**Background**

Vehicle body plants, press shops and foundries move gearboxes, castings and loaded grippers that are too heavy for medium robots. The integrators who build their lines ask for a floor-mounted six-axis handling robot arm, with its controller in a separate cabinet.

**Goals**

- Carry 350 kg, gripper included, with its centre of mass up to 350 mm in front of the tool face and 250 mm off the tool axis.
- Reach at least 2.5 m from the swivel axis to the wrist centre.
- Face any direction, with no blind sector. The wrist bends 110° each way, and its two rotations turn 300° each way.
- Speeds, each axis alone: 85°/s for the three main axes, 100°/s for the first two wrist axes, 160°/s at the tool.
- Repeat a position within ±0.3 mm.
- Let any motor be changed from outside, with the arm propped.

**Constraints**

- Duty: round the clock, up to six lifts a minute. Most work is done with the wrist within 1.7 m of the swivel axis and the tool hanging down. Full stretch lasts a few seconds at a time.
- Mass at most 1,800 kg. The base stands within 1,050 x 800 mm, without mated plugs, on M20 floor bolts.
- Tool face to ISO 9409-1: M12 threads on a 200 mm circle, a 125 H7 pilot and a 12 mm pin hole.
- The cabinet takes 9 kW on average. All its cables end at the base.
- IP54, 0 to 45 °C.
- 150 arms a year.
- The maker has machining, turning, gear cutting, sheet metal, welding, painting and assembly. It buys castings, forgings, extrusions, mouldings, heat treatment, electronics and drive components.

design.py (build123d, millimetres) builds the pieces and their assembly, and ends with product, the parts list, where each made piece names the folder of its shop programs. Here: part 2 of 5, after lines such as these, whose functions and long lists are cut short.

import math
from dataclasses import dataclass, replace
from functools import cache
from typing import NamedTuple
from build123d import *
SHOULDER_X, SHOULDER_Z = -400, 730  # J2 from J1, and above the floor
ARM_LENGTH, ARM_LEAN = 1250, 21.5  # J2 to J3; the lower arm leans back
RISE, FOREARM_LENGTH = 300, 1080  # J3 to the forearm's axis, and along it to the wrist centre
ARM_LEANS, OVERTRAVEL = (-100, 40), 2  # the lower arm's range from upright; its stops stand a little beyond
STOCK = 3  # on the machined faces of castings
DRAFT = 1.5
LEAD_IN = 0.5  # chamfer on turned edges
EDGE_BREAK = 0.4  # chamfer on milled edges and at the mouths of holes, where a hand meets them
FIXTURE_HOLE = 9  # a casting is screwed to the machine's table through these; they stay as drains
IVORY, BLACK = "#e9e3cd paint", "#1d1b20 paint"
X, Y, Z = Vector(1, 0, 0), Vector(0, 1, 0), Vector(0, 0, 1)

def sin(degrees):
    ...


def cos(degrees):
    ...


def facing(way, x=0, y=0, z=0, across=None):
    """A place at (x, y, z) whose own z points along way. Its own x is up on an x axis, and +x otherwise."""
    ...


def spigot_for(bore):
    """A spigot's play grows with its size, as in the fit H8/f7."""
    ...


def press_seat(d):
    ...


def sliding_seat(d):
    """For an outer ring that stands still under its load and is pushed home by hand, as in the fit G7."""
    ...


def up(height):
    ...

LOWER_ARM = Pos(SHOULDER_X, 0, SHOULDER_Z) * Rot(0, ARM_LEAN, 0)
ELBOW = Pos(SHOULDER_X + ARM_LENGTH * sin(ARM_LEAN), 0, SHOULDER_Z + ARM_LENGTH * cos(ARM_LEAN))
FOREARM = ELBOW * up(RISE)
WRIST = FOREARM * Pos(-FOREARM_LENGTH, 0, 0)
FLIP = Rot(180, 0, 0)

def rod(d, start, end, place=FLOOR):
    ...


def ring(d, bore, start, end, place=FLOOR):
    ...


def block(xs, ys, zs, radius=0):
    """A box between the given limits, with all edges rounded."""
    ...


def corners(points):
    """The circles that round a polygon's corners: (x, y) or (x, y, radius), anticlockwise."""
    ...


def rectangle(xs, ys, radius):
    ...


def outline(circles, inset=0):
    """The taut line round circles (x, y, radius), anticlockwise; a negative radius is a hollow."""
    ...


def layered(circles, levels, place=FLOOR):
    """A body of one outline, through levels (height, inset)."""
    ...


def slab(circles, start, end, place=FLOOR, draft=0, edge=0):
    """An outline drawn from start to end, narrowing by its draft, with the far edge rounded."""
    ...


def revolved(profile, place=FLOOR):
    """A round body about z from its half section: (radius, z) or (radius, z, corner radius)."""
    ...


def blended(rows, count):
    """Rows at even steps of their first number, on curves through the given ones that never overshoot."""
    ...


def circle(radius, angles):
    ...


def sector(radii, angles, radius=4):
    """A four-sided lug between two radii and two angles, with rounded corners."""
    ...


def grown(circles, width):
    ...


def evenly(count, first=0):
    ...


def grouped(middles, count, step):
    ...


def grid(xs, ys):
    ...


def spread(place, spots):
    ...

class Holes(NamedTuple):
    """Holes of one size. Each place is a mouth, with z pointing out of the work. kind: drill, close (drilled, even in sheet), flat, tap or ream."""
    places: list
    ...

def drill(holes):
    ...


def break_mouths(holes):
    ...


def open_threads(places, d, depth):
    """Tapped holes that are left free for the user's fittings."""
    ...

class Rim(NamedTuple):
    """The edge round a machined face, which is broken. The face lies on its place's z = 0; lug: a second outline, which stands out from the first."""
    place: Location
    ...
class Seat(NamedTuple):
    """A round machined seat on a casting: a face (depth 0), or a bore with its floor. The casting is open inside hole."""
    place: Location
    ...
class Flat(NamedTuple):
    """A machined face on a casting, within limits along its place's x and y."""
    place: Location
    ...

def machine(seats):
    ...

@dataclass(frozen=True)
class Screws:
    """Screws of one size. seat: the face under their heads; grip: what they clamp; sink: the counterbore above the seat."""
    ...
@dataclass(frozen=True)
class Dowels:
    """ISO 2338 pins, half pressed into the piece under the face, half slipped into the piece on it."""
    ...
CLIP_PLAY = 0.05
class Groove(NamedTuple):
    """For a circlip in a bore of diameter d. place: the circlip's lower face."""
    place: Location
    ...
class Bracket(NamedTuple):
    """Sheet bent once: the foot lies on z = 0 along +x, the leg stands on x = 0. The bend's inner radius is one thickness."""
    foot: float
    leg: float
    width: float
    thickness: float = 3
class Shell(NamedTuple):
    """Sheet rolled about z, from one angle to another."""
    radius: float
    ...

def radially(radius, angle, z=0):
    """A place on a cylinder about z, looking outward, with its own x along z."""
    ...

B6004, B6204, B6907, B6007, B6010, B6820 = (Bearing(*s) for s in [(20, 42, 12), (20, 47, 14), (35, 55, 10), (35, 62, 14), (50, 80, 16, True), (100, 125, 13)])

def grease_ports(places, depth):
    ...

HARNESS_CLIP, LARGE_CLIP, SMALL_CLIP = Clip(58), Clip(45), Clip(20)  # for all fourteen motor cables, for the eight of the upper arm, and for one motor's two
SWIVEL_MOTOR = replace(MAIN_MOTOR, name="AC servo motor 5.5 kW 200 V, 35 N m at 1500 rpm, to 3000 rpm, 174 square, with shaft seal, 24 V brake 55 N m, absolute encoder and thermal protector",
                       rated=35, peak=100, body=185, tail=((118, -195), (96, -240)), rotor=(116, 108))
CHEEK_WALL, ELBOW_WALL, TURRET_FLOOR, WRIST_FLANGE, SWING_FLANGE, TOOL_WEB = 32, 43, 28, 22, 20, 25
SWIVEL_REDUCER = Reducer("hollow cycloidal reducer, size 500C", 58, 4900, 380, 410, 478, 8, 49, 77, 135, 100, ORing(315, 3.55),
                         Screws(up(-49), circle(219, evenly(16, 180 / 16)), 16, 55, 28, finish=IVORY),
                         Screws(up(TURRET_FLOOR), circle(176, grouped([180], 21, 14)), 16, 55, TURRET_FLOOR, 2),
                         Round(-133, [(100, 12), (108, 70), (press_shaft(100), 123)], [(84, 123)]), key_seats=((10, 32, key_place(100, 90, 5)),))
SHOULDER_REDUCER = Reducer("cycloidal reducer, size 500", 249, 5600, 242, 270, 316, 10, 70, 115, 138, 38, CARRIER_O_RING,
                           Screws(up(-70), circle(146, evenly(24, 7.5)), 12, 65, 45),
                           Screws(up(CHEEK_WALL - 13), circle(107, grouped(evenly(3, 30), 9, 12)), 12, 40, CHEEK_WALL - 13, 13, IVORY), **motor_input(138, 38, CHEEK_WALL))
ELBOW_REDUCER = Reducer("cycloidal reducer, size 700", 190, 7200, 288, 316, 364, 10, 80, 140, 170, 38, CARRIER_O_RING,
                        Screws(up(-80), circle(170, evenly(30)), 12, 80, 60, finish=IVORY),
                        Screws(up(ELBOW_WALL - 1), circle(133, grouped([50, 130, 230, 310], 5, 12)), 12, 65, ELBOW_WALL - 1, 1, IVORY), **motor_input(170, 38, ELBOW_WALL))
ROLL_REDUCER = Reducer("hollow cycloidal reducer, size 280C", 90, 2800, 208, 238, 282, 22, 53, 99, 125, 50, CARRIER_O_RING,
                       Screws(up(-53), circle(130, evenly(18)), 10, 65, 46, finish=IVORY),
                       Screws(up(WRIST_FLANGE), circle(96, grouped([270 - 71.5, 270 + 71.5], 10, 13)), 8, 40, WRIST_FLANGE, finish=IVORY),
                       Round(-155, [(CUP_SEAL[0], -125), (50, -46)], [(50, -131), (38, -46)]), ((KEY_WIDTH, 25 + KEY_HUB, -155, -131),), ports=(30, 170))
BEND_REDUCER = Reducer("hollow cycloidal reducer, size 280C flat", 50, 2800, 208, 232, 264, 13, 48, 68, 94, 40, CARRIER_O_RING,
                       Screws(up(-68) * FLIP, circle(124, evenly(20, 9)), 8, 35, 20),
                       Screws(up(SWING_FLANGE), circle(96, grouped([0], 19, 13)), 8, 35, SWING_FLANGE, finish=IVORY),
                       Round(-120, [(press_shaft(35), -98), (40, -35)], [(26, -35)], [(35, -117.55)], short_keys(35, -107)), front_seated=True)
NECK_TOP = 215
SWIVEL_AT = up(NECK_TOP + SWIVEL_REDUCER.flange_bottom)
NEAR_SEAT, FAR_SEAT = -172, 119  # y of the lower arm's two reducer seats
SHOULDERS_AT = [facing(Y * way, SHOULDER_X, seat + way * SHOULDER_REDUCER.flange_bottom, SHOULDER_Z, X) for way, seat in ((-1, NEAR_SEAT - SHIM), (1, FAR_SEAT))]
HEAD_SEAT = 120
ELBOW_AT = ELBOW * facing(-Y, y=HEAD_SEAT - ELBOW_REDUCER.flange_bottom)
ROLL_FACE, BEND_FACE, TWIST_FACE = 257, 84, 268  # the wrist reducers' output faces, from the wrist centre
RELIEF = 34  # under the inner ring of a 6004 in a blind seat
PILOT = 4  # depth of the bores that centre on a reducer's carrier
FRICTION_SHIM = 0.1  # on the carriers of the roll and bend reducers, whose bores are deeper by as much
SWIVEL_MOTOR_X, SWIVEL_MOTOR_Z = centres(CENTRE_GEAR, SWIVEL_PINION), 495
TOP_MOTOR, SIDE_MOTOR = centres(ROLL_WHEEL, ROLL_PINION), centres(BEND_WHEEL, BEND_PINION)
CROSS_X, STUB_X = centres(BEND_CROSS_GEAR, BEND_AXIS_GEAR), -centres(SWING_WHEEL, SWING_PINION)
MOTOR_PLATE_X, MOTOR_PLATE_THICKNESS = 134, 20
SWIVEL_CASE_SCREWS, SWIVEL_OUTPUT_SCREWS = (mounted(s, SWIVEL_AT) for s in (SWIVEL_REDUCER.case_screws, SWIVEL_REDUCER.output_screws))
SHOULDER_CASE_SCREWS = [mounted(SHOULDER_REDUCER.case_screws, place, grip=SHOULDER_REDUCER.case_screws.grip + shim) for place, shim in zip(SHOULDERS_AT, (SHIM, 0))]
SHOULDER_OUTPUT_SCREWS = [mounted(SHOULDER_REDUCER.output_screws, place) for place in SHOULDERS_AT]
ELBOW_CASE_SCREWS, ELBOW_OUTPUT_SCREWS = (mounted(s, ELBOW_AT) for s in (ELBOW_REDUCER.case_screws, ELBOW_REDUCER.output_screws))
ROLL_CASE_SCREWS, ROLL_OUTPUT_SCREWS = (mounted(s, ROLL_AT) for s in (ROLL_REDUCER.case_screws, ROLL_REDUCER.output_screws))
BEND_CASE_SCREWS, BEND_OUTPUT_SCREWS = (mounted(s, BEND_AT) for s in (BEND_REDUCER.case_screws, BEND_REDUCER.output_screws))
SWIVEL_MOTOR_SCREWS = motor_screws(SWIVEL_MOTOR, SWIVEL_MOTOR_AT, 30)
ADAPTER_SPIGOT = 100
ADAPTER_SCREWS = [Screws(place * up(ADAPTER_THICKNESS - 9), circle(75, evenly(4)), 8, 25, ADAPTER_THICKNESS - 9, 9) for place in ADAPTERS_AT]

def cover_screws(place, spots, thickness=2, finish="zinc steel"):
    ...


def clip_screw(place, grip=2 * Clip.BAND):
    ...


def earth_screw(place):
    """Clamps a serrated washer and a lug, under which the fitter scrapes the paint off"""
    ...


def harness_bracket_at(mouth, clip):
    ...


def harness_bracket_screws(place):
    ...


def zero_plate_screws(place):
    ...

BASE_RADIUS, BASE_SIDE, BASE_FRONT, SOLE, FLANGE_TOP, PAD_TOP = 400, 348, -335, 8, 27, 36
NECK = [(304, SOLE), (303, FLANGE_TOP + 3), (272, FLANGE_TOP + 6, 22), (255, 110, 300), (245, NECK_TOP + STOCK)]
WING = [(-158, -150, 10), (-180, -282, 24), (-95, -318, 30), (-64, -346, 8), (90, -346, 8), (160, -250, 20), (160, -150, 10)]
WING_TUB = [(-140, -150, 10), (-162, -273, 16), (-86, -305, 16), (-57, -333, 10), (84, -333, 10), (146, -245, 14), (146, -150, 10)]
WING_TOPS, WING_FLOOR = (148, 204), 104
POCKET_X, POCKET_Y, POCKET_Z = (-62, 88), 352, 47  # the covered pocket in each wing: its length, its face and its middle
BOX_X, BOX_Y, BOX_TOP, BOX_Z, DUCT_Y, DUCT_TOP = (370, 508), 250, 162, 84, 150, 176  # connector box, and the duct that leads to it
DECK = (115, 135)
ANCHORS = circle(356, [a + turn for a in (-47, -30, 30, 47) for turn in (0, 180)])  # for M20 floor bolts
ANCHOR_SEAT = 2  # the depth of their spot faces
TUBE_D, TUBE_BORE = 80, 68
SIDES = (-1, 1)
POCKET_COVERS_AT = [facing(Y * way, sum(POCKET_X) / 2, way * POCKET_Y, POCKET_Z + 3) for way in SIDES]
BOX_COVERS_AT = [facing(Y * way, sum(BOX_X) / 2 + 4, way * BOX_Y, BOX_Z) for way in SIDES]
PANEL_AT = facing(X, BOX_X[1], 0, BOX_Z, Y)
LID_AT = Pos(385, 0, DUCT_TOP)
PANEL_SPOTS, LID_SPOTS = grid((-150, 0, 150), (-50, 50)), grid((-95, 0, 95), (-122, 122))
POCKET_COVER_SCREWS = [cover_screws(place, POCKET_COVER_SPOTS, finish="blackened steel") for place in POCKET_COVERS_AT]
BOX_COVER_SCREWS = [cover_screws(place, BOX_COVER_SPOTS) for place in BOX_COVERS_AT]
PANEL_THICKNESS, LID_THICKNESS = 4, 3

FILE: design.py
PANEL_SCREWS, LID_SCREWS = cover_screws(PANEL_AT, PANEL_SPOTS, PANEL_THICKNESS), cover_screws(LID_AT, LID_SPOTS, LID_THICKNESS, IVORY)
PANEL_WINDOW, LID_WINDOW = rectangle((-135, 135), (-37, 37), 10), rectangle((-80, 80), (-108, 108), 14)
BOX_WINDOW = corners([(-46, -22, 4), (-24, -44, 4), (24, -44, 4), (46, -22, 4), (46, 22, 4), (24, 44, 4), (-24, 44, 4), (-46, 22, 4)])
WINDOWS = [(PANEL_AT, PANEL_WINDOW), (LID_AT, LID_WINDOW), *((place, BOX_WINDOW) for place in BOX_COVERS_AT)]
GASKET_WIDTH, GASKET_THICKNESS, REBATE = 6, 6, (6.5, 4.2)  # foam in a rebate round each window of the box; the cover squeezes it by 30% and seats on iron
TUBE_AT = up(DECK[1])
TUBE_SCREWS = Screws(TUBE_AT * up(10), circle(50, evenly(4, 45)), 6, 20, 10)
# The stop block slides in a channel, under a gib, so that the turret has a full turn. From either side the turret's pin pushes it ahead: at 180 degrees it is 45 from the middle,
# at 181 its ramp works the limit switch, and at 182.5 it meets the channel's end. Channel
STOP_RADIUS, STOP_TRAVEL, STOP_SHIFT, STOP_PLAY = 276, 57, -25, 1
STOP_FOOT, STOP_POST, STOP_BLOCK_THICKNESS = (120, 62), (54, 124), 30  # length and height
STOP_BLOCK_AT = facing(-Y, STOP_SHIFT, STOP_BLOCK_THICKNESS / 2 - STOP_RADIUS, WING_FLOOR)
CHANNEL_X = [way * (STOP_FOOT[0] / 2 + STOP_TRAVEL) for way in SIDES]
CHANNEL_Y, CHANNEL_TOP = [way * (STOP_BLOCK_THICKNESS / 2 + STOP_PLAY) - STOP_RADIUS for way in SIDES], 136
GIB_AT, GIB_THICKNESS = Pos(0, -308, 119), 20
GIB_SCREWS = Screws(GIB_AT * up(GIB_THICKNESS - 12.5), grid((-28, 28), (0,)), 12, 25, GIB_THICKNESS - 12.5, 12.5)
SWITCH_AT = GIB_AT * Pos(26, -4, GIB_THICKNESS)
SWITCH_SCREWS = Screws(SWITCH_AT * up(40), grid((-34, 34), (0,)), 5, 50, 40, finish="zinc steel")
DUCT_PAD_TOP = 27  # of the harness clip's pad and the earth boss on the duct's floor
BASE_CLIP_AT = Pos(324, 38, DUCT_PAD_TOP) * Rot(0, 0, 90)  # holds the harness before it twists in the cable tube
BASE_CLIP_SCREWS = clip_screw(BASE_CLIP_AT)
BASE_EARTH_AT = Pos(415, -85, DUCT_PAD_TOP)
BASE_EARTH_SCREWS = earth_screw(BASE_EARTH_AT)
BASE_PLUG_AT = radially(253, 176, 166)
BASE_FIXTURE = grid((-312,), (-95, 95)) + grid((335,), (-245, 245))
BASE_SEATS = [Seat(facing(-Z), 2 * BASE_RADIUS + 20, hole=580), Seat(up(NECK_TOP), 510, hole=396), Seat(up(NECK_TOP), SWIVEL_REDUCER.case, 42, 396),
              Seat(TUBE_AT, 130, hole=70), Seat(TUBE_AT, TUBE_D, 24, 70)]
BASE_HOLES = [*SWIVEL_CASE_SCREWS.tapped(), *TUBE_SCREWS.tapped(), *GIB_SCREWS.tapped(), *grease_ports([BASE_PLUG_AT], 56),
              *(h for s in (*POCKET_COVER_SCREWS, *BOX_COVER_SCREWS, PANEL_SCREWS, LID_SCREWS, BASE_CLIP_SCREWS, BASE_EARTH_SCREWS) for h in s.tapped()),
              Holes(spread(up(PAD_TOP), ANCHORS), 24, PAD_TOP + 6, countersink=ANCHOR_SEAT + EDGE_BREAK), Holes(spread(up(PAD_TOP), ANCHORS), 38, ANCHOR_SEAT, "flat")]
BASE_FIXTURE_HOLES = Holes(spread(up(PAD_TOP), BASE_FIXTURE), FIXTURE_HOLE, PAD_TOP)


def wing(way, points=WING):
    return corners([(x, -way * y, r) for x, y, r in points][::-way])


@cache
def base_skin():
    with BuildPart() as skin:
        add(revolved([(0, SOLE), (BASE_RADIUS, SOLE), (BASE_RADIUS - 1, FLANGE_TOP, 6), (0, FLANGE_TOP)]))
        add(slab(rectangle((BASE_FRONT, 450), (-BASE_SIDE, BASE_SIDE), 10), SOLE, PAD_TOP, draft=DRAFT), mode=Mode.INTERSECT)
        for front, side in grid(SIDES, SIDES):  # anchor pads, each on its foot
            pad = rectangle((front * 190, front * 420), (side * 132, side * 340), 14)
            add(slab(pad, SOLE, PAD_TOP, draft=5, edge=5) & revolved([(0, SOLE), (BASE_RADIUS + 4, SOLE), (BASE_RADIUS + 2, PAD_TOP + 4, 12), (0, PAD_TOP + 4)]))
            add(slab(pad, SOLE, -STOCK, draft=5) & revolved([(297, -STOCK), (BASE_RADIUS + 3, -STOCK), (BASE_RADIUS + 4, SOLE), (294, SOLE)]))
        add(revolved([(0, SOLE), *NECK, (0, NECK_TOP + STOCK)]))
        add(slab(rectangle((280, BOX_X[1] + 12), (-BOX_Y - 28, BOX_Y + 28), 16), SOLE, FLANGE_TOP - 3, draft=5, edge=6))
        add(slab(rectangle((180, BOX_X[1] - 4), (-DUCT_Y, DUCT_Y), 14), SOLE, DUCT_TOP, draft=DRAFT, edge=7))
        add(slab(rectangle((BOX_X[0], BOX_X[1] - 2), (2 - BOX_Y, BOX_Y - 2), 12), SOLE, BOX_TOP, draft=DRAFT, edge=7))
        add(PANEL_AT * block((-166, 166), (-62, 62), (-14, 0)))
        add(revolved([(0, 140), (300, 140), (252, 152, 36), (244, 198), (0, 198)]) & slab(wing(-1), SOLE + 60, NECK_TOP, draft=DRAFT + 1.5))  # blends the low wing into the neck
        for way, top, place in zip(SIDES, WING_TOPS, BOX_COVERS_AT):
            tub = slab(wing(way, WING_TUB), NECK_TOP, WING_FLOOR, draft=DRAFT, edge=5) - revolved([(0, 0), (270, 0), (248, NECK_TOP + 1), (0, NECK_TOP + 1)])
            stop_bed = [block((-200, 200), (CHANNEL_Y[0], -200), (0, CHANNEL_TOP)), block((-200, 200), (-400, -200), (0, GIB_AT.position.Z))]
            add(slab(wing(way), SOLE, top, draft=DRAFT, edge=4))
            add(tub - stop_bed, mode=Mode.SUBTRACT)
            add([block(POCKET_X, (way * 332, way * POCKET_Y), (SOLE, WING_TOPS[0] - 2)), place * block((-60, 60), (-58, 58), (-14, 0))])
        add(block(CHANNEL_X, CHANNEL_Y, (WING_FLOOR, NECK_TOP)), mode=Mode.SUBTRACT)
        add(BASE_PLUG_AT * revolved([(0, -12), (19, -12), (13, 0), (0, 0)]))
    return skin.part


@cache
def base_room():
    with BuildPart() as room:
        add(revolved([(0, SOLE - 1), (254, SOLE - 1), (226, DECK[0], 20), (0, DECK[0])]))
        add(revolved([(0, DECK[1] - 2), (199, DECK[1] - 2, 12), (202, NECK_TOP + STOCK + 1), (0, NECK_TOP + STOCK + 1)]) - rod(124, DECK[0], DECK[1] + STOCK))
        add(rod(TUBE_D - 2 * STOCK, DECK[0] - 5, DECK[1] + 10))
        add(block((150, BOX_X[1] - 18), (16 - DUCT_Y, DUCT_Y - 16), (22, DECK[0] - 3), 10))
        add(block((262, BOX_X[1] - 20), (18 - DUCT_Y, DUCT_Y - 18), (30, DUCT_TOP - 18), 10))
        add(block((BOX_X[0] + 15, BOX_X[1] - 16), (16 - BOX_Y, BOX_Y - 16), (24, BOX_TOP - 15), 10))
        for place, window in WINDOWS:
            add([slab(window, -30, 1, place), slab(grown(window, REBATE[0]), -REBATE[1], 1, place)])
        add([slab(rectangle((-55, 55), (-24, 24), 10), -130, 1, pocket) for pocket in POCKET_COVERS_AT])
        for way in SIDES:
            add(slab(rectangle((-150, -72), (way * 160, way * 275), 16), SOLE - 1, WING_FLOOR - 22, draft=DRAFT, edge=10))
            add(slab(rectangle((-80, 125), (way * 170, way * 262), 16), SOLE - 1, WING_FLOOR - 24, draft=DRAFT, edge=10))
        add([slab(rectangle((-48, 12), (-12, 12), 8), 0, -12, BASE_CLIP_AT, draft=-10), slab([(0, 0, 10)], 0, -12, BASE_EARTH_AT, draft=-10)], mode=Mode.SUBTRACT)
    return room.part


def make_base():
    with BuildPart() as base:
        add(base_skin())
        add(base_room(), mode=Mode.SUBTRACT)
        machine(BASE_SEATS)
        drill([*BASE_HOLES, BASE_FIXTURE_HOLES])
    return base.part


# ---------------------------------------------------------------- turret, with its far cheek, and the bolted near cheek
TURRET_BOTTOM = SWIVEL_AT.position.Z
TURRET_RADIUS, LEDGE, DOME_RADIUS, DOME_TOP, GEAR_ROOM, GEAR_TOP = 291, (375, 417), 160, 440, 151, 402
TUB_FLOOR = TURRET_BOTTOM + TURRET_FLOOR + 2
CHEEK_RING, CHEEK_RECESS, CHEEK_INSIDE, CHEEK_FRONT = 201, 162, 150, -478
CHEEK_REAR = [(250, 380, 30), (235, 412, 30), (140, 500, -58)]
CHEEK_OUTLINES = [[(SHOULDER_X, SHOULDER_Z, CHEEK_RING), (CHEEK_FRONT - 60, 470, -60), (CHEEK_FRONT + 30, 370, 30), *CHEEK_REAR],
                  [(SHOULDER_X, SHOULDER_Z, CHEEK_RING), (-388, 382, 30), (0, 376, 30), (250, 378, 30), *CHEEK_REAR[1:]]]
CHEEK_OUTSIDE = [abs((place * up(CHEEK_WALL)).position.Y) for place in SHOULDERS_AT]
CHEEK_WINDOW = [(-372, 502, 44), (-360, 516, 44)]
TURRET_PLAN = [(0, 0, TURRET_RADIUS), (-640, 270, 50), (-640, -270, 50)]
TRANSPORT_LUGS = grid((-124, 124), (-338, 338))
ARM_DOG = (102, 118)  # the angles between which a dog stands on the lower arm's far side; it meets a lug on the far cheek at each end
FRONT_STOP, REAR_STOP = ARM_DOG[1] - ARM_LEANS[0] + OVERTRAVEL, ARM_DOG[0] - ARM_LEANS[1] - OVERTRAVEL
STOP_BOSS, STOP_PIN_SEAT = 47, Seat(facing(-Z, 0, STOP_RADIUS, TURRET_BOTTOM - 1), 50, 67)
STOP_PIN_SCREWS = Screws(facing(Y, 0, STOP_RADIUS + STOP_BOSS, 326), ((0, 0),), 8, 35, STOP_BOSS - STOP_PIN_SEAT.d / 2, finish=IVORY)

CHEEK_SCREWS = [Screws(facing(-Z, z=LEDGE[0]), ((-455, 172), (-455, 206), (-455, 240), (-455, 274), (-385, 272), (-385, 176), (-310, 272)), 16, 70, LEDGE[1] - LEDGE[0], finish=IVORY),
                Screws(up(440), ((196, -176), (168, -207)), 16, 50, 440 - LEDGE[1], 2, IVORY)]
CHEEK_DOWELS = Dowels(up(LEDGE[1]), grid((-420, -260), (-224,)), 12, 40)  # driven through the ledge from below
GUARD = Shell(CHEEK_RING + 8, 3, 100, -160, -35)
GUARD_AT = facing(Y, SHOULDER_X, 185, SHOULDER_Z)
GUARD_SCREWS = [cover_screws(GUARD_AT * radially(GUARD.radius, a), ((14, 0), (42, 0)), GUARD.thickness, "blackened steel") for a in (-72, -45)]
CHEEK_WEB = 43  # from the motor's seat to the floor of the cable pocket
WINDOW_BRACKET = Bracket(35, 125, 40)
WINDOW_BRACKET_AT = facing(-Y, -403, CHEEK_WEB + WINDOW_BRACKET.thickness - CHEEK_OUTSIDE[0], 504, -X)
WINDOW_BRACKET_SCREWS = cover_screws(WINDOW_BRACKET_AT * up(WINDOW_BRACKET.thickness) * FLIP, grid((26,), (-10, 10)), WINDOW_BRACKET.thickness)
CHEEK_PADS = grid((-47, 47), (126, 150))
SHOULDER_PORTS = ((-63, 92), (27, -98))  # each reducer's grease inlet and drain
DOME_NIPPLE_AT = Pos(0, 110, DOME_TOP)
DOME_BRACKET_AT = harness_bracket_at(up(DOME_TOP) * Rot(0, 0, -90), HARNESS_CLIP)
DOME_BRACKET_SCREWS = harness_bracket_screws(DOME_BRACKET_AT)
DOME_EARTH_AT = Pos(-50, 50, DOME_TOP) * Rot(0, 0, 180)
DOME_EARTH_SCREWS = earth_screw(DOME_EARTH_AT)
TURRET_FIXTURE = circle(235, (35, -35, 150, -150))
MOTOR_PAD = Rim(Pos(SWIVEL_MOTOR_X, 0, SWIVEL_MOTOR_Z), rectangle((-90, 90), (-90, 90), 14))


def cheek_outside(side):
    return facing(Y * SIDES[side], SHOULDER_X, SIDES[side] * CHEEK_OUTSIDE[side], SHOULDER_Z, X * -SIDES[side])


def across(side):
    """The place whose x and y are the robot's x and z, and the sign that takes its z outward on that side."""
    return facing(-Y), -SIDES[side]


def cheek_seats(side):
    outside, carrier = cheek_outside(side), SHOULDERS_AT[side] * FLIP
    return [Seat(outside, 262, hole=90), Seat(outside, ADAPTER_SPIGOT, CHEEK_WALL + 4, 90), Seat(carrier * up(PILOT), SHOULDER_REDUCER.carrier, PILOT, 90)]


def cheek_holes(side):
    return [*SHOULDER_OUTPUT_SCREWS[side].clear(), *ADAPTER_SCREWS[side].tapped(), open_threads(spread(cheek_outside(side), CHEEK_PADS), 8, 24)]


def cheek_mouths(side):
    return SHOULDER_OUTPUT_SCREWS[side].clear()[1:]


def cheek_body(side):
    place, way = across(side)
    outside = CHEEK_OUTSIDE[side]
    levels = [(way * CHEEK_INSIDE, 0), (way * (outside - 44), 3.5), (way * (outside - 23), 16)]
    face = [(0, -30), (CHEEK_RING - 18, -30), (CHEEK_RING - 19, -20, 6), (166, 0, 8), (128, 0), (126, STOCK), (0, STOCK)]
    return (layered(CHEEK_OUTLINES[side], levels, place) + revolved(face, cheek_outside(side))) & (
        layered(TURRET_PLAN, [(300, -4), (950, 12)]) + block((-700, -200), (-400, 400), (540, 950)))


def cheek_room(side):
    place, way = across(side)
    outside, axis = CHEEK_OUTSIDE[side], cheek_outside(side)
    floor = [(-456, 464, 14), (45, 464, 14)] if side == 0 else [(-448, 500, 14), (-388, 410, 14), (91, 410, 14)]
    pocket = slab(corners([(-456, 560, 14), *floor, (-225, 780, 14)]), way * (CHEEK_INSIDE - 1), way * (outside - CHEEK_WEB), place, draft=DRAFT, edge=8)
    pocket = (pocket - rod(2 * CHEEK_RING - 12, 10, -300, axis)) & layered(TURRET_PLAN, [(300, 14), (950, 30)])
    if side:  # the far pocket is shut in front of the web
        pocket -= block((-500, -296), (0, CHEEK_INSIDE + 14), (400, 700))
    wall = -CHEEK_WALL - PILOT
    recess = revolved([(0, CHEEK_INSIDE - outside - 1), (CHEEK_RECESS + 3, CHEEK_INSIDE - outside - 1), (CHEEK_RECESS, wall, 6), (0, wall)], axis)
    return [pocket, recess, slab(CHEEK_WINDOW, way * (outside - 60), way * (outside + 5), place), cheek_seats(side)[2].cored(), rod(ADAPTER_SPIGOT - 2 * STOCK, wall - 1, STOCK + 1, axis)]


TURRET_SEATS = [Seat(facing(-Z, z=TURRET_BOTTOM - PILOT), 420, hole=290), Seat(facing(-Z, z=TURRET_BOTTOM - PILOT), SWIVEL_REDUCER.carrier, PILOT, 290),
                Seat(facing(-Z, z=GEAR_TOP + 4), sliding_seat(B6820.d), B6820.width - 4, 104), Seat(up(DOME_TOP), 100, 10, 84),
                Seat(Pos(SWIVEL_MOTOR_X, 0, SWIVEL_MOTOR_Z), 262, hole=100), Seat(Pos(SWIVEL_MOTOR_X, 0, SWIVEL_MOTOR_Z), SWIVEL_MOTOR.spigot, 8, 100),
                Flat(up(LEDGE[1]), (-500, 270), (-325, -147)), *cheek_seats(1)]
TURRET_HOLES = [*SWIVEL_OUTPUT_SCREWS.clear(), *SWIVEL_MOTOR_SCREWS.tapped(), *CHEEK_SCREWS[0].clear(), *CHEEK_SCREWS[1].tapped(), *cheek_holes(1),
                Holes(spread(up(LEDGE[1]), CHEEK_DOWELS.spots), CHEEK_DOWELS.d, LEDGE[1] - LEDGE[0] + 3, "ream"),
                *(h for s in (*GUARD_SCREWS, DOME_BRACKET_SCREWS, DOME_EARTH_SCREWS) for h in s.tapped()), *STOP_PIN_SCREWS.clear(), *grease_ports([DOME_NIPPLE_AT], 44),
                open_threads([facing(Y * math.copysign(1, y), x, y, 338) for x, y in TRANSPORT_LUGS], 16, 42)]
TURRET_FIXTURE_HOLES = Holes(spread(up(TUB_FLOOR), TURRET_FIXTURE), FIXTURE_HOLE, TURRET_FLOOR + 6)


def stop_boss():
    return Pos(0, STOP_RADIUS) * block((-STOP_BOSS, STOP_BOSS), (-STOP_BOSS, STOP_BOSS), (STOP_PIN_SEAT.place.position.Z, LEDGE[0] + 8), 6)


@cache
def turret_skin():
    low, top, shoulder = TURRET_BOTTOM - PILOT - STOCK, LEDGE[1], facing(-Y, SHOULDER_X, 0, SHOULDER_Z)
    with BuildPart() as skin:
        add(revolved([(0, low), (203, low), (205, TURRET_BOTTOM + 2), (279, TURRET_BOTTOM + 2, 4), (279, 310, 4), (262, 314, 6), (TURRET_RADIUS - 3, 366, 40), (TURRET_RADIUS - 3, top - 4, 6), (0, top - 4)]))
        add(slab(TURRET_PLAN, LEDGE[0], top + STOCK) & slab(rectangle((CHEEK_FRONT, 320), (-330, -CHEEK_INSIDE), 8), 300, 500))
        add(block((-336, -150), (-160, 240), (360, top - 8), 14))  # front beam
        add(slab(corners([(4, 380), (170, 380), (170, 570, 10), (120, 548, 30), (30, 548, 30)]), -334, -296, facing(X, across=Y)))  # web between the beam and the far cheek
        add(cheek_body(1))
        add(Solid.make_loft([facing(-Y, y=y) * outline(corners([(low, 388), (-310, 388), (-310, 546), (high, top_of_gusset)]))
                             for y, low, high, top_of_gusset in ((CHEEK_INSIDE + 4, -380, -470, 535), (CHEEK_INSIDE - 36, -330, -330, 546))], ruled=True))
        add(revolved([(0, top - 10), (DOME_RADIUS - 15, top - 10), (DOME_RADIUS - 16, DOME_TOP, 14), (0, DOME_TOP)]))
        add(rod(140, top - 10, SWIVEL_MOTOR_Z, Pos(SWIVEL_MOTOR_X, 0, 0)))
        add(slab(MOTOR_PAD.circles, STOCK, -36, MOTOR_PAD.place, edge=8))
        add([block((x - 29, x + 29), (y, y * 0.68), (309, 367), 5) for x, y in TRANSPORT_LUGS])
        add([block((-350, -240), (20, 110), (328, 352), 5), stop_boss()])  # a tab under the beam, and the boss for the stop pin
        add(slab(sector((180, 224), (FRONT_STOP, FRONT_STOP + 20)), -200, -130, shoulder, edge=3))
        add(slab(sector((168, 200), (REAR_STOP - 18, REAR_STOP)), -CHEEK_INSIDE - 2, -123, shoulder, edge=3))
        add(GUARD_AT * (ring(2 * GUARD.radius, 340, 0, 56) & slab(corners([(0, 0), *circle(300, (-80, -37))]), -1, 60)))
    return skin.part


@cache
def turret_room():
    column = Pos(SWIVEL_MOTOR_X, 0, 0)
    with BuildPart() as tub:  # the open trough in which the carrier's screws stand
        add(revolved([(DOME_RADIUS, TUB_FLOOR), (252, TUB_FLOOR, 12), (270, 372), (270, 470), (DOME_RADIUS, 470)]))
        add([block((-400, 400), (-400, -CHEEK_INSIDE), (LEDGE[0], 500)), block((-400, 400), (CHEEK_INSIDE - 10, 400), (LEDGE[0], 500))], mode=Mode.SUBTRACT)
        add([ring(394, 2 * DOME_RADIUS, TUB_FLOOR, 760), block((-70, 70), (CHEEK_INSIDE - 3, DOME_RADIUS + 4), (LEDGE[1] - 8, 760))])
        add([rod(140, 300, 500, column), block((100, 290), (-90, 90), (SWIVEL_MOTOR_Z - 37, 800)), stop_boss()], mode=Mode.SUBTRACT)
    with BuildPart() as room:
        add(tub.part)
        add(revolved([(0, 270), (GEAR_ROOM, 270), (GEAR_ROOM, GEAR_TOP - 4, 6), (128, GEAR_TOP - 2, 6), (118, GEAR_TOP + 18, 6), (80, GEAR_TOP + 18, 4), (76, GEAR_TOP + 4), (0, GEAR_TOP + 4)]))
        add([rod(116, GEAR_TOP, GEAR_TOP + 20), rod(88, GEAR_TOP, DOME_TOP + 1), TURRET_SEATS[1].cored(), TURRET_SEATS[3].cored(), STOP_PIN_SEAT.cored()])
        add(revolved([(0, 329), (55, 329, 10), (55, SWIVEL_MOTOR_Z + STOCK + 1), (0, SWIVEL_MOTOR_Z + STOCK + 1)], column))
        add(cheek_room(1))
        for window in (rectangle((30, 108), (448, 528), 26), rectangle((24, 102), (378, 418), 16)):
            add(slab(window, -345, -240, facing(X, across=Y)))
    return room.part


def make_turret():
    with BuildPart() as turret:
        add(turret_skin())
        add(turret_room(), mode=Mode.SUBTRACT)
        machine([*TURRET_SEATS, STOP_PIN_SEAT, MOTOR_PAD])
        drill([*TURRET_HOLES, TURRET_FIXTURE_HOLES])
        break_mouths(cheek_mouths(1))
    return turret.part


CHEEK_FOOT_STOCK = 5.5  # at the parting; the draft takes some of it
CHEEK_PLUG_AT = facing(-Y, -268, 23 - CHEEK_OUTSIDE[0], 441)  # this hole is blind
CHEEK_SEATS = [*cheek_seats(0), Flat(facing(-Z, z=LEDGE[1]), (-500, 270), (135, 325))]
CHEEK_HOLES = [*cheek_holes(0), *WINDOW_BRACKET_SCREWS.tapped(), *CHEEK_SCREWS[0].tapped(), *CHEEK_SCREWS[1].clear(), *CHEEK_DOWELS.over(), *grease_ports([CHEEK_PLUG_AT], 16)]
CHEEK_FIXTURE_HOLES = Holes(spread(cheek_outside(0), circle(143, (20, 160, 235, 305))), FIXTURE_HOLE, CHEEK_WALL + 10, countersink=EDGE_BREAK)


@cache
def cheek_skin():
    return cheek_body(0) & Pos(0, -CHEEK_INSIDE, LEDGE[1] - CHEEK_FOOT_STOCK) * Rot(-1.1, 0, 0) * block((-700, 400), (-300, 50), (0, 700))


def make_shoulder_cheek():
    with BuildPart() as cheek:
        add(cheek_skin())
        add(cheek_room(0), mode=Mode.SUBTRACT)
        machine(CHEEK_SEATS)
        drill([*CHEEK_HOLES, CHEEK_FIXTURE_HOLES])
        break_mouths(cheek_mouths(0))
    return cheek.part


# ---------------------------------------------------------------- lower arm: z runs from the shoulder to the elbow, x to the rear
# Rows: z, front, rear, near side, far side
ARM_ROWS = [(-60, -130, 130, -132, 114), (0, -164, 176, -132, 114), (60, -178, 200, -132, 114), (170, -218, 244, -132, 116), (280, -238, 264, -132, 121),
            (400, -233, 254, -132, 124), (550, -207, 227, -132, 124), (700, -181, 192, -132, 128), (770, -176, 174, -132, 156), (850, -173, 156, -128, 198),
            (905, -173, 150, -64, 227), (960, -174, 148, 14, 252), (1025, -176, 146, 96, 276), (1075, -176, 146, 124, 284), (1130, -174, 150, 126, 284), (1200, -160, 156, 128, 276)]
ARM_WALL, ARM_CHAMFER = 14, (30, 34)
FOOT_RADIUS, FORK, FORK_TOP = 160, 78, 175
HEAD_RADIUS, HEAD_BACK, HEAD_ROOM = 183, 288, 166
ARM_PADS, ARM_PAD_Y = ((-56, 252), (121, 262)), (-137, 127)
PORT_AT = facing(-Y, 0, -97, 819)
PORT_SCREWS = cover_screws(LOWER_ARM * PORT_AT, circle(38, (20, 200)))
ELBOW_PLATE_AT = facing(-Y, -28, 36, 1022)
ELBOW_PLATE_SCREWS = cover_screws(LOWER_ARM * ELBOW_PLATE_AT, grid((-16, 16), (-18,)), 4)
PIN_RADIUS, PIN_HOLE = 252, 22  # a pin through two lugs locks the elbow for shipping; the elbow has no other stop than the controller's
ARM_LUG = (-PIN_RADIUS * sin(24), ARM_LENGTH - PIN_RADIUS * cos(24))
FEET = [facing(Y * way, y=seat) for way, seat in zip(SIDES, (NEAR_SEAT, FAR_SEAT))]
HEAD_AT = facing(-Y, 0, HEAD_SEAT, ARM_LENGTH)
FOOT_PORTS = [facing(Y * -way, x, way * (FORK - 8), z) for way in SIDES for x, z in SHOULDER_PORTS]
HEAD_NIPPLE_AT, HEAD_PLUG_AT = facing(Y, 70, HEAD_BACK, ARM_LENGTH + 70), HEAD_AT * radially(HEAD_RADIUS, 3.5, -34)  # the drain passes between two of the case's screws
HEAD_BRACKET_AT = harness_bracket_at(LOWER_ARM * facing(Y, 0, HEAD_BACK, ARM_LENGTH), LARGE_CLIP)
HEAD_BRACKET_SCREWS = harness_bracket_screws(HEAD_BRACKET_AT)
ARM_ZERO_AT = LOWER_ARM * facing(-Y) * radially(FOOT_RADIUS + 8, 211.5, -100)
ARM_ZERO_SCREWS = zero_plate_screws(ARM_ZERO_AT)
ARM_SEATS = [*(s for foot in FEET for s in (Seat(foot, 2 * FOOT_RADIUS + 6, hole=258), Seat(foot, SHOULDER_REDUCER.case, 25, 258))),
             Seat(HEAD_AT, 2 * HEAD_RADIUS + 6, hole=304), Seat(HEAD_AT, ELBOW_REDUCER.case, 32, 304)]
ARM_HOLES = [*(h for s in (*SHOULDER_CASE_SCREWS, ELBOW_CASE_SCREWS, PORT_SCREWS, ELBOW_PLATE_SCREWS, HEAD_BRACKET_SCREWS, ARM_ZERO_SCREWS) for h in s.tapped(LOWER_ARM)),
             *grease_ports([HEAD_PLUG_AT], 36), *grease_ports(FOOT_PORTS, 32), *grease_ports([HEAD_NIPPLE_AT], 30), Holes([HEAD_NIPPLE_AT * up(-138) * FLIP], 12, 112),
             Holes([facing(-Y, ARM_LUG[0], 0, ARM_LUG[1])], PIN_HOLE, 45, countersink=EDGE_BREAK)]
ARM_PAD_HOLES = open_threads([facing(Y * way, x, y, z + step) for way, y in zip(SIDES, ARM_PAD_Y) for x, z in ARM_PADS for step in (-16, 16)], 8, 30)


def eased(wire):
    """The same line with a parabola in each rounded corner, as a patternmaker fairs it."""
    apex = lambda e: e @ 0 + (e % 0) * e.radius * math.tan(e.length / e.radius / 2)
    return Wire([e if e.geom_type == GeomType.LINE else Edge.make_bezier(e @ 0, apex(e), e @ 1) for e in wire.edges()])


def arm_section(z, front, rear, near, far):
    """Chamfered all round, with a ridge on each side where the mould parts."""
    (cx, cy), lean = ARM_CHAMFER, math.tan(math.radians(1))
    half = lambda x, way: [(x - way * cx, near + abs(x) * lean, 16), (x, near + cy + abs(x) * lean, 22), (x, far - cy - abs(x) * lean, 22), (x - way * cx, far - abs(x) * lean, 16)]
    return up(z) * eased(outline(corners([(0, near), *half(rear, 1), (0, far), *half(front, -1)[::-1]])))


@cache
def arm_skin():
    with BuildPart() as skin:
        add(Solid.make_loft([arm_section(*row) for row in blended(ARM_ROWS, 37)]))
        add(rod(2 * FOOT_RADIUS, NEAR_SEAT - STOCK, FAR_SEAT + STOCK, facing(Y)))
        add(revolved([(0, STOCK), (0, HEAD_SEAT - HEAD_BACK), (HEAD_RADIUS, HEAD_SEAT - HEAD_BACK, 42), (HEAD_RADIUS, STOCK)], HEAD_AT))
        add(slab([(ARM_LUG[0], ARM_LUG[1], 27), (ARM_LUG[0] - 6, ARM_LUG[1] - 70, 30)], 0, -112, facing(-Y), edge=3))
        add(ELBOW_PLATE_AT * block((-34, 34), (-40, 32), (-80, 0)))
        add(slab(corners([(-150, 1020), (-150, 1168), (-196, 1160, 4), (-188, 1090, 20)]), -232, -182, facing(-Y), draft=-3))  # lug on the head's front
        add(slab(sector((170, 224), ARM_DOG), -100, 4 - CHEEK_INSIDE, facing(-Y), edge=3))
        add(slab(rectangle((-18, 18), (-11, 11), 6), 0, -14, LOWER_ARM.inverse() * ARM_ZERO_AT))
        for way, y in zip(SIDES, ARM_PAD_Y):
            add([slab([(x, z - 17, 15), (x, z + 17, 15)], 15 * way - y, -y, facing(-Y), draft=12) for x, z in ARM_PADS])
    return skin.part

@cache
def arm_room():
    rows = blended(ARM_ROWS, 37)
    inner, back, rim = [], HEAD_SEAT - HEAD_BACK, HEAD_RADIUS - 16
    for before, (z, front, rear, near, far), after in zip(rows[3:], rows[4:], rows[5:]):
        near_wall, far_wall = (ARM_WALL * math.hypot(1, (after[k] - before[k]) / (after[0] - before[0])) + 3 for k in (3, 4))
        inner.append(up(z) * outline(rectangle((front + ARM_WALL, rear - ARM_WALL), (near + near_wall, far - far_wall), 44)))
    with BuildPart() as room:
        add(Solid.make_loft(inner, ruled=True))
        add(revolved([(0, HEAD_SEAT - HEAD_ROOM + 5), (0, back + ARM_WALL), (rim - 22, back + 17), (rim - 8, back + 25), (rim, back + 40), (rim, HEAD_SEAT - HEAD_ROOM + 5)], HEAD_AT))
        add([rod(2 * HEAD_RADIUS + 8, 40, HEAD_SEAT - HEAD_ROOM, HEAD_AT), rod(36, 1, -142, HEAD_NIPPLE_AT), rod(38, -8, -60, HEAD_PLUG_AT), rod(124, -18, 60, PORT_AT),
             slab(sector((150, 246), (ARM_DOG[0] - 7, ARM_DOG[1] + 7), 16), -86, -140, facing(-Y)),  # backs the dog
             *(rod(2 * FOOT_RADIUS + 12, FORK + 1, 200, facing(Y * way)) for way in SIDES)], mode=Mode.SUBTRACT)
        add(slab([(0, -260, FORK), (0, FORK_TOP - FORK, FORK)], -260, 0, facing(X, across=Y)))  # the fork's slot
        add(block((-100, 260), (-FORK, FORK), (-260, 62)) + block((-100, 165), (-FORK, FORK), (0, 120)))
        add([place * revolved([(0, -9), (25, -9), (20, 0), (0, 0)]) for place in FOOT_PORTS], mode=Mode.SUBTRACT)
        add([revolved([(0, floor), (128, floor), (132, floor + 4), (132, STOCK + 1), (0, STOCK + 1)], foot) for foot, floor in zip(FEET, (NEAR_SEAT + FORK + 16, FORK + 13 - FAR_SEAT))])
        add([revolved([(0, -34), (152, -34), (155, -31), (155, STOCK + 1), (0, STOCK + 1)], HEAD_AT), rod(16, -29, -48, HEAD_PLUG_AT)])
        add(revolved([(0, -25), (28, -25), (28, 0), (48, 0), (48, 18), (53, 18), (53, 45), (0, 45)], PORT_AT))
        add(rod(84, HEAD_BACK - 30, HEAD_BACK + 10, facing(Y, z=ARM_LENGTH)))  # the harness leaves on the elbow's axis
    return room.part


def make_lower_arm():
    with BuildPart() as arm:
        add(arm_skin())
        add(arm_room(), mode=Mode.SUBTRACT)
        machine(ARM_SEATS)
        drill([*ARM_HOLES, ARM_PAD_HOLES])
    return arm.part


# ---------------------------------------------------------------- elbow housing: the origin is on the elbow's axis
BARREL_RADIUS, BARREL_FRONT, REAR_FLANGE = 172, -154, 108
ELBOW_RING, ELBOW_RING_Y, MOTOR_RECESS, HEAD_CLEAR = 180, (-100, 44), 166, HEAD_RADIUS + 4
EAR_Y, EAR_Z, CROWN_Y, CROWN_TOP, KEEL = 200, 82, 80, 254, -116  # the rear flange, from the forearm's axis
REAR_OUTLINE = corners([(-40, -152, 10), (44, -152, 10), (44, KEEL, 6), (125, KEEL, 20), (155, -EAR_Z, 10), (EAR_Y, -EAR_Z, 14), (EAR_Y, EAR_Z, 14), (152, EAR_Z, 10), (125, 122, 60),
                        (CROWN_Y, 152, 14), (CROWN_Y, CROWN_TOP, 26), (-CROWN_Y, CROWN_TOP, 26), (-CROWN_Y, 152, 14), (-125, 122, 60), (-152, EAR_Z, 10), (-EAR_Y, EAR_Z, 14),
                        (-EAR_Y, -EAR_Z, 14), (-155, -EAR_Z, 10), (-120, -122, 60)])
REAR_AT = facing(X, MOTOR_PLATE_X, 0, RISE, Y)
MOTOR_PLATE_AT = ELBOW * REAR_AT
MOTOR_PLATE_SCREWS = Screws(MOTOR_PLATE_AT * up(MOTOR_PLATE_THICKNESS - 9), grid((-105, 105), (108,)) + grid((-98, 98), (-96,)) + grid((-150, 150), (-71, 71)) + ((0, 242), (0, -135)),
                            8, 25, MOTOR_PLATE_THICKNESS - 9, 9)
MOTOR_PLATE_DOWELS = Dowels(MOTOR_PLATE_AT, ((-124, 92), (124, -88)), 8, 20)
FOREARM_FLANGE, FOREARM_SPIGOT = 42, 270
FOREARM_SCREWS = Screws(FOREARM * facing(-X, BARREL_FRONT - FOREARM_FLANGE + 1), circle(158, evenly(16)), 12, 60, FOREARM_FLANGE - 1, finish=IVORY)  # tightened to 30 kN only, on aluminium
BEARING_WALL = (14, 44)
SIDE_PAD_Y, SIDE_PAD_SPOTS = 181, grid((-61, 40), (-33, 33))
TOP_PADS, TOP_PAD_Z = grid((-106, -2), (-80, 80)), RISE + 186
HOUSING_LUG = (-PIN_RADIUS * sin(29), -PIN_RADIUS * cos(29))
ELBOW_GUARD = Bracket(180, 135, 144)
ELBOW_GUARD_AT = FOREARM * facing(Y, -118, SIDE_PAD_Y, 90)
ELBOW_GUARD_SCREWS = Screws(FOREARM * facing(Y, y=SIDE_PAD_Y + ELBOW_GUARD.thickness), SIDE_PAD_SPOTS[::2], 8, 16, ELBOW_GUARD.thickness)
STRAP_AT = ELBOW * facing(-Y, 112, -EAR_Y, RISE - 101)
STRAP_SCREWS = cover_screws(STRAP_AT, ((10, -9), (10, 9)), 3)
ELBOW_ZERO_AT = ELBOW * facing(-X, -ELBOW_RING - 8, 30, -4, Y)
ELBOW_ZERO_SCREWS = zero_plate_screws(ELBOW_ZERO_AT)
HOUSING_FRONT, HOUSING_AXIS = facing(-X, BARREL_FRONT, 0, RISE), ELBOW.inverse() * ELBOW_AT
HOUSING_NIPPLE_AT = Pos(70, 0, RISE + TOP_MOTOR + 80)
HOUSING_SEATS = [Seat(HOUSING_FRONT, 2 * BARREL_RADIUS + 6, hole=258), Seat(HOUSING_FRONT, FOREARM_SPIGOT, 10, 258),
                 Flat(REAR_AT, (-EAR_Y - 12, EAR_Y + 12), (-165, CROWN_TOP + 12)), Seat(facing(X, BEARING_WALL[1], 0, RISE), press_seat(B6010.d), B6010.width, 62),
                 Seat(HOUSING_AXIS * up(ELBOW_WALL), 300, hole=90), Seat(HOUSING_AXIS * up(ELBOW_WALL), ADAPTER_SPIGOT, ELBOW_WALL + 4, 90),
                 Seat(HOUSING_AXIS * FLIP * up(PILOT), ELBOW_REDUCER.carrier, PILOT, 90)]
HOUSING_HOLES = [*ELBOW_OUTPUT_SCREWS.clear(ELBOW), *MOTOR_PLATE_DOWELS.under(ELBOW), *grease_ports([HOUSING_NIPPLE_AT], 20),
                 *(h for s in (ADAPTER_SCREWS[2], FOREARM_SCREWS, MOTOR_PLATE_SCREWS, ELBOW_GUARD_SCREWS, STRAP_SCREWS, ELBOW_ZERO_SCREWS) for h in s.tapped(ELBOW)),
                 open_threads(spread(facing(-Y, 0, -SIDE_PAD_Y, RISE), SIDE_PAD_SPOTS), 8, 20), open_threads(spread(up(TOP_PAD_Z), TOP_PADS), 10, 24),
                 open_threads(spread(facing(-Y, 0, -EAR_Y, RISE), grid((120,), (-64, 64))), 8, 18), Holes([facing(-Y, HOUSING_LUG[0], -94, HOUSING_LUG[1])], PIN_HOLE, 54, countersink=EDGE_BREAK)]


@cache
def housing_skin():
    axis, (near, far) = facing(X, z=RISE, across=Y), ELBOW_RING_Y
    with BuildPart() as skin:
        add(rod(2 * BARREL_RADIUS, BARREL_FRONT - STOCK, REAR_FLANGE + 5, axis))
        add(slab([(0, 0, ELBOW_RING), (110, 200, 20), (-120, 250, 28), (-270, 150, -120)], -far, -near, facing(-Y), edge=6))
        add(slab(REAR_OUTLINE, REAR_FLANGE, MOTOR_PLATE_X + STOCK, axis))
        add(slab(corners([(-78, 60), (78, 60), (78, TOP_MOTOR + 80, 70), (-78, TOP_MOTOR + 80, 70)]), REAR_FLANGE + 2, 22, axis, edge=18))  # over the roll pinion
        add(slab(corners([(-148, RISE + 150), (40, RISE + 150), (40, RISE + 226, 10), (-148, RISE + 176, 6)]), -14, 14, facing(-Y)))  # spine
        add([slab(rectangle((x - 21, x + 21), (y - 17, y + 17), 4), RISE + 120, TOP_PAD_Z, draft=2, edge=2) for x, y in TOP_PADS])
        add([slab(rectangle((-90, 52), (z - 17, z + 17), 10), 150, SIDE_PAD_Y, facing(Y * way, z=RISE), draft=4, edge=2) for way in SIDES for z in (-33, 33)])
        add(slab(corners([(HOUSING_LUG[0] - 40, -90), (HOUSING_LUG[0] - 30, HOUSING_LUG[1] - 26, 16), (HOUSING_LUG[0] + 50, HOUSING_LUG[1] - 26, 16), (HOUSING_LUG[0] + 62, -120)]), 48, 94, facing(-Y), edge=4))
        add(block((REAR_FLANGE, MOTOR_PLATE_X - 1), (-EAR_Y, -110), (RISE - 120, RISE - 70)))  # for the cable strap
        add(ELBOW.inverse() * ELBOW_ZERO_AT * block((-22, 14), (-14, 14), (-16, 0)))
        add([rod(2 * HEAD_CLEAR, far, 250, facing(Y)), block((0, 200), (far, 250), (0, RISE + KEEL))], mode=Mode.SUBTRACT)  # the arm's head turns here
        add(block((MOTOR_PLATE_X + STOCK, 200), (-110, 50), (128, RISE)), mode=Mode.SUBTRACT)
        add(revolved([(0, ELBOW_WALL), (146, ELBOW_WALL), (MOTOR_RECESS, ELBOW_WALL, 4), (MOTOR_RECESS + 5, 200), (0, 200)], HOUSING_AXIS) - rod(296, 0, ELBOW_WALL + STOCK, HOUSING_AXIS), mode=Mode.SUBTRACT)
    return skin.part


@cache
def housing_room():
    axis = facing(X, z=RISE, across=Y)
    pinions = [(66, 0, TOP_MOTOR, 38), (16, 0, TOP_MOTOR, 32), (43, -SIDE_MOTOR, 0, 64), (43, SIDE_MOTOR, 0, 64)]
    with BuildPart() as room:
        add(revolved([(0, BARREL_FRONT - STOCK - 1), (132, BARREL_FRONT - STOCK - 1), (132, -118), (155, -110, 6), (155, BEARING_WALL[0], 14), (0, BEARING_WALL[0])], axis))
        add(revolved([(0, BEARING_WALL[1]), (155, BEARING_WALL[1], 10), (155, REAR_FLANGE - 4, 10), (0, REAR_FLANGE - 4)], axis))
        add([rod(2 * HEAD_CLEAR + 26, -250, 250, facing(Y)), block((-10, 200), (-250, 250), (0, RISE + KEEL + 16))], mode=Mode.SUBTRACT)
        add([rod(224, BEARING_WALL[1] + 6, MOTOR_PLATE_X + STOCK + 1, axis), *(rod(2 * r, start, MOTOR_PLATE_X + STOCK + 1, axis * Pos(y, z)) for r, y, z, start in pinions)])
        add([rod(2 * 132, BARREL_FRONT - STOCK - 1, BARREL_FRONT + 14, axis), rod(68, BEARING_WALL[0] - 1, BEARING_WALL[1] + 1, axis), HOUSING_SEATS[3].cored()])
        add(revolved([(0, -80), (163, -80), (161, -PILOT, 5), (0, -PILOT)], HOUSING_AXIS))
        add([HOUSING_SEATS[6].cored(), rod(ADAPTER_SPIGOT - 2 * STOCK, -PILOT - 1, ELBOW_WALL + STOCK + 1, HOUSING_AXIS)])
    return room.part


def make_elbow_housing():
    with BuildPart() as housing:
        add(housing_skin())
        add(housing_room(), mode=Mode.SUBTRACT)
        machine(HOUSING_SEATS)
        drill(HOUSING_HOLES)
    return housing.part


# ---------------------------------------------------------------- forearm: along x, the origin above the elbow's axis
FOREARM_FRONT = ROLL_FACE + ROLL_REDUCER.flange_bottom - FOREARM_LENGTH
FOREARM_ROWS = [(FOREARM_FRONT - STOCK, 141), (-660, 141), (-628, 136), (-587, 120), (-547, 103), (-480, 88), (-400, 85), (-340, 87), (-285, 95), (-240, 110), (-210, 130), (BARREL_FRONT - FOREARM_FLANGE + 2, 146)]
FOREARM_RIM, FOREARM_LUG, FOREARM_WALL, FOREARM_PAD_Z = 175, 204, 17, 118
FOREARM_PADS = ((-505, 0), (-236, 0))
FOREARM_BORE = (ROLL_REDUCER.case, 28)
FOREARM_SCREW_SEAT = Seat(FOREARM.inverse() * FOREARM_SCREWS.seat, 2 * FOREARM_RIM + 4, hole=292)
FOREARM_RIMS = [Rim(facing(X, BARREL_FRONT), [(0, 0, FOREARM_RIM)]), Rim(facing(-X, FOREARM_FRONT), [(0, 0, FOREARM_ROWS[0][1])]),
                Rim(FOREARM_SCREW_SEAT.place * up(STOCK), [(0, 0, FOREARM_SCREW_SEAT.hole / 2)]), Rim(FOREARM_SCREW_SEAT.place, [(0, 0, FOREARM_RIM)])]
FOREARM_HOLES = [*FOREARM_SCREWS.clear(FOREARM), *ROLL_CASE_SCREWS.tapped(FOREARM), open_threads(spread(up(FOREARM_PAD_Z), FOREARM_PADS), 10, 20)]


def flowing(rows, ends, spans=12):
    """A round body along x whose radius follows a smooth line through the rows, closed by straight lines through ends."""
    points = [Vector(x, r) for x, r in blended(rows, 30)]
    line, rest = Edge.make_spline(points), [points[-1], *(Vector(x, r) for x, r in ends), points[0]]
    return Solid.revolve(Face(Wire([*(line.trim(k / spans, (k + 1) / spans) for k in range(spans)), *(Edge.make_line(a, b) for a, b in zip(rest, rest[1:]))])), 360, Axis.X)


@cache
def forearm_skin():
    front, flange = FOREARM_FRONT - STOCK, BARREL_FRONT - FOREARM_FLANGE
    with BuildPart() as skin:
        add(flowing(FOREARM_ROWS, [(flange + 2, 0), (front, 0)]))
        add(revolved([(0, flange - 2), (FOREARM_RIM, flange - 2, 2), (FOREARM_RIM, BARREL_FRONT + STOCK), (FOREARM_SPIGOT / 2 + STOCK, BARREL_FRONT + STOCK),
                      (FOREARM_SPIGOT / 2 + STOCK, BARREL_FRONT + 6 + STOCK), (0, BARREL_FRONT + 6 + STOCK)], facing(X)))
        add([slab(rectangle((x - length, x + length), (-36, 36), 22), 70, FOREARM_PAD_Z, draft=14, edge=4) for (x, _), length in zip(FOREARM_PADS, (42, 30))])
        add(slab(corners([(150, -22), (FOREARM_LUG, -14, 8), (FOREARM_LUG, 14, 8), (150, 22)]), flange + 4, BARREL_FRONT - 4, facing(X, across=Vector(0, cos(34), -sin(34))), edge=3))  # lug on the flange
        add(slab(rectangle((-440, -340), (-30, 30), 14), -60, -87, draft=14, edge=3))
    return skin.part


@cache
def forearm_room():
    rows = [(FOREARM_FRONT - STOCK - 1, 116), (-684, 116), (-655, 116), *((x, r - FOREARM_WALL - 2) for x, r in FOREARM_ROWS[3:-2]), (-195, 110), (BARREL_FRONT + 10, 116)]
    return flowing(rows, [(rows[-1][0], 0), (rows[0][0], 0)])


def make_forearm():
    axis = facing(X)
    spigot, (bore, depth) = spigot_for(FOREARM_SPIGOT) / 2, FOREARM_BORE
    with BuildPart() as forearm:
        add(forearm_skin())
        add(forearm_room(), mode=Mode.SUBTRACT)
        add(revolved([(0, FOREARM_FRONT - 5), (150, FOREARM_FRONT - 5), (150, FOREARM_FRONT), (bore / 2 + LEAD_IN, FOREARM_FRONT), (bore / 2, FOREARM_FRONT + LEAD_IN),
                      (bore / 2, FOREARM_FRONT + depth), (0, FOREARM_FRONT + depth)], axis), mode=Mode.SUBTRACT)
        add(revolved([(0, BARREL_FRONT + 6), (spigot - LEAD_IN, BARREL_FRONT + 6), (spigot, BARREL_FRONT + 6 - LEAD_IN), (spigot, BARREL_FRONT), (180, BARREL_FRONT),
                      (180, BARREL_FRONT + 12), (0, BARREL_FRONT + 12)], axis), mode=Mode.SUBTRACT)
        machine([FOREARM_SCREW_SEAT, *FOREARM_RIMS])
        drill(FOREARM_HOLES)
    return forearm.part


# ---------------------------------------------------------------- wrist body, side cover and swing housing: the origin is the wrist centre, but the cover's is on the bend axis at its seat
WRIST_RIM, NECK_RADIUS, MITRE_ROOM = 110, 64, 54
BEND_DRUM, BEND_DRUM_Y, SIDE_FACE, SIDE_TAIL = 147, 97, 200, 96
SIDE_OUTLINE = [(0, 0, BEND_DRUM), (CROSS_X, 0, SIDE_TAIL)]
SIDE_AT = facing(Y, y=SIDE_FACE)
SIDE_FLANGE, SIDE_BEARING, SIDE_TOP = 9, 24, 43
SIDE_SPOTS = circle(140.5, grouped([180], 8, 30)) + tuple((CROSS_X + x, y) for x, y in circle(89.5, grouped([0], 4, 45))) + grid((122,), (-104, 104))
SIDE_SCREWS = Screws(WRIST * SIDE_AT * up(SIDE_FLANGE), SIDE_SPOTS, 6, 20, SIDE_FLANGE, finish=IVORY)
SIDE_DOWELS = Dowels(WRIST * SIDE_AT, ((88, 112), (160, -91)), 6, 16)
CROSS_AXIS = facing(Y, CROSS_X)
SIDE_GEAR_Y = SIDE_FACE - 20  # the floor of the gear room under the side cover
# The bend cross shaft's two bearings slide into one bore, and a circlip over the outer one takes the mitre's thrust
CROSS_BEARINGS = (82, 158)
CROSS_GROOVE = Groove(CROSS_AXIS * up(CROSS_BEARINGS[1] + B6007.width + CLIP_PLAY), B6007.d)
CARTRIDGE_D, CARTRIDGE_X = 118, 241
WRIST_ZERO_AT = WRIST * facing(-Y, ROLL_FACE - 10, -WRIST_RIM - 3, 0, Z)
WRIST_ZERO_SCREWS = zero_plate_screws(WRIST_ZERO_AT)
BEND_SHOULDER = BEND_FACE + BEND_REDUCER.flange_top
WRIST_SEATS = [Seat(facing(X, ROLL_FACE + PILOT), 2 * WRIST_RIM + 16, hole=100), Seat(facing(X, ROLL_FACE + PILOT), ROLL_REDUCER.carrier, PILOT + FRICTION_SHIM, 100),
               Seat(facing(X, ROLL_FACE), CARTRIDGE_D, ROLL_FACE - CARTRIDGE_X, 100),
               Flat(SIDE_AT, (-BEND_DRUM - 10, CROSS_X + SIDE_TAIL + 10), (-BEND_DRUM - 10, BEND_DRUM + 10)),
               Seat(facing(Y, y=BEND_SHOULDER), 266, hole=220), Seat(facing(Y, y=BEND_SHOULDER), BEND_REDUCER.case, BEND_SHOULDER - BEND_DRUM_Y + 2, 220),
               Seat(CROSS_AXIS * up(SIDE_GEAR_Y), sliding_seat(B6007.d), SIDE_GEAR_Y - CROSS_BEARINGS[0], 44)]
WRIST_HOLES = [*ROLL_OUTPUT_SCREWS.clear(WRIST), *SIDE_DOWELS.under(WRIST), *(h for s in (BEND_CASE_SCREWS, SIDE_SCREWS, WRIST_ZERO_SCREWS) for h in s.tapped(WRIST))]


@cache
def wrist_skin():
    neck, flange = facing(X, CROSS_X), ROLL_FACE - WRIST_FLANGE - CROSS_X
    with BuildPart() as skin:
        add(slab([(0, 0, BEND_DRUM - 1), (CROSS_X, 0, 60)], SIDE_FACE - 10, BEND_DRUM_Y, facing(Y), edge=7))
        add(ring(258, 250, BEND_DRUM_Y - 1, BEND_DRUM_Y + 4, facing(Y)), mode=Mode.SUBTRACT)  # this groove in the drum's face ends at the neck
        add(revolved([(0, -NECK_RADIUS), (NECK_RADIUS, -NECK_RADIUS, NECK_RADIUS - 1), (NECK_RADIUS, 28, 60), (88, flange), (WRIST_RIM, flange, 3),
                      (WRIST_RIM, flange + WRIST_FLANGE + PILOT + STOCK), (0, flange + WRIST_FLANGE + PILOT + STOCK)], neck))
        add(revolved([(0, 8), (62, 8), (62, 62, 8), (55, 64), (55, BEND_DRUM_Y + 5), (0, BEND_DRUM_Y + 5)], CROSS_AXIS))
        add(block((CROSS_X, ROLL_FACE - 10), (20, 106), (-50, 50), 10))  # ties the drum to the flange
        add(slab(SIDE_OUTLINE, SIDE_FACE + STOCK, SIDE_FACE - 30, facing(Y), edge=8))
        add(WRIST.inverse() * WRIST_ZERO_AT * block((-20, 20), (-9, 9), (-8, 0)))
    return skin.part


@cache
def wrist_room():
    with BuildPart() as room:
        add(revolved([(0, -MITRE_ROOM), (MITRE_ROOM, -MITRE_ROOM, MITRE_ROOM - 1), (MITRE_ROOM, 100), (0, 100)], facing(X, CROSS_X)))
        add(revolved([(0, 4), (52, 4), (52, 53, 3), (25, 55), (25, CROSS_BEARINGS[0] + STOCK), (28.5, CROSS_BEARINGS[0] + STOCK), (28.5, SIDE_GEAR_Y), (0, SIDE_GEAR_Y)], CROSS_AXIS))
        add(revolved([(0, BEND_DRUM_Y - 1), (113, BEND_DRUM_Y - 1), (113, BEND_SHOULDER + STOCK), (134.5, BEND_SHOULDER + STOCK), (134.5, SIDE_FACE + STOCK + 1), (0, SIDE_FACE + STOCK + 1)], facing(Y)))
        add(slab([(0, 0, 108), (CROSS_X, 0, 76)], SIDE_FACE + STOCK + 1, SIDE_GEAR_Y, facing(Y)))
        add(WRIST_SEATS[1].cored())
    return room.part


def make_wrist_body():
    with BuildPart() as body:
        add(wrist_skin())
        add(wrist_room(), mode=Mode.SUBTRACT)
        machine([*WRIST_SEATS, CROSS_GROOVE])
        drill(WRIST_HOLES)
    return body.part


SIDE_NIPPLE_AT, SIDE_PLUG_AT = spread(up(SIDE_TOP - 8), ((85, 0), (40, 84)))
SIDE_SEATS = [Flat(FLIP, (-BEND_DRUM - 10, CROSS_X + SIDE_TAIL + 10), (-BEND_DRUM - 10, BEND_DRUM + 10)),
              *(seat for x in (0, CROSS_X) for seat in (Seat(Pos(x, 0, SIDE_BEARING + 2) * FLIP, press_seat(B6004.d), B6004.width - 2), Seat(Pos(x, 0, SIDE_BEARING + B6004.width) * FLIP, RELIEF, 2)))]
SIDE_HOLES = [*SIDE_SCREWS.clear(WRIST * SIDE_AT), *SIDE_DOWELS.over(WRIST * SIDE_AT), *grease_ports([SIDE_NIPPLE_AT, SIDE_PLUG_AT], 14)]
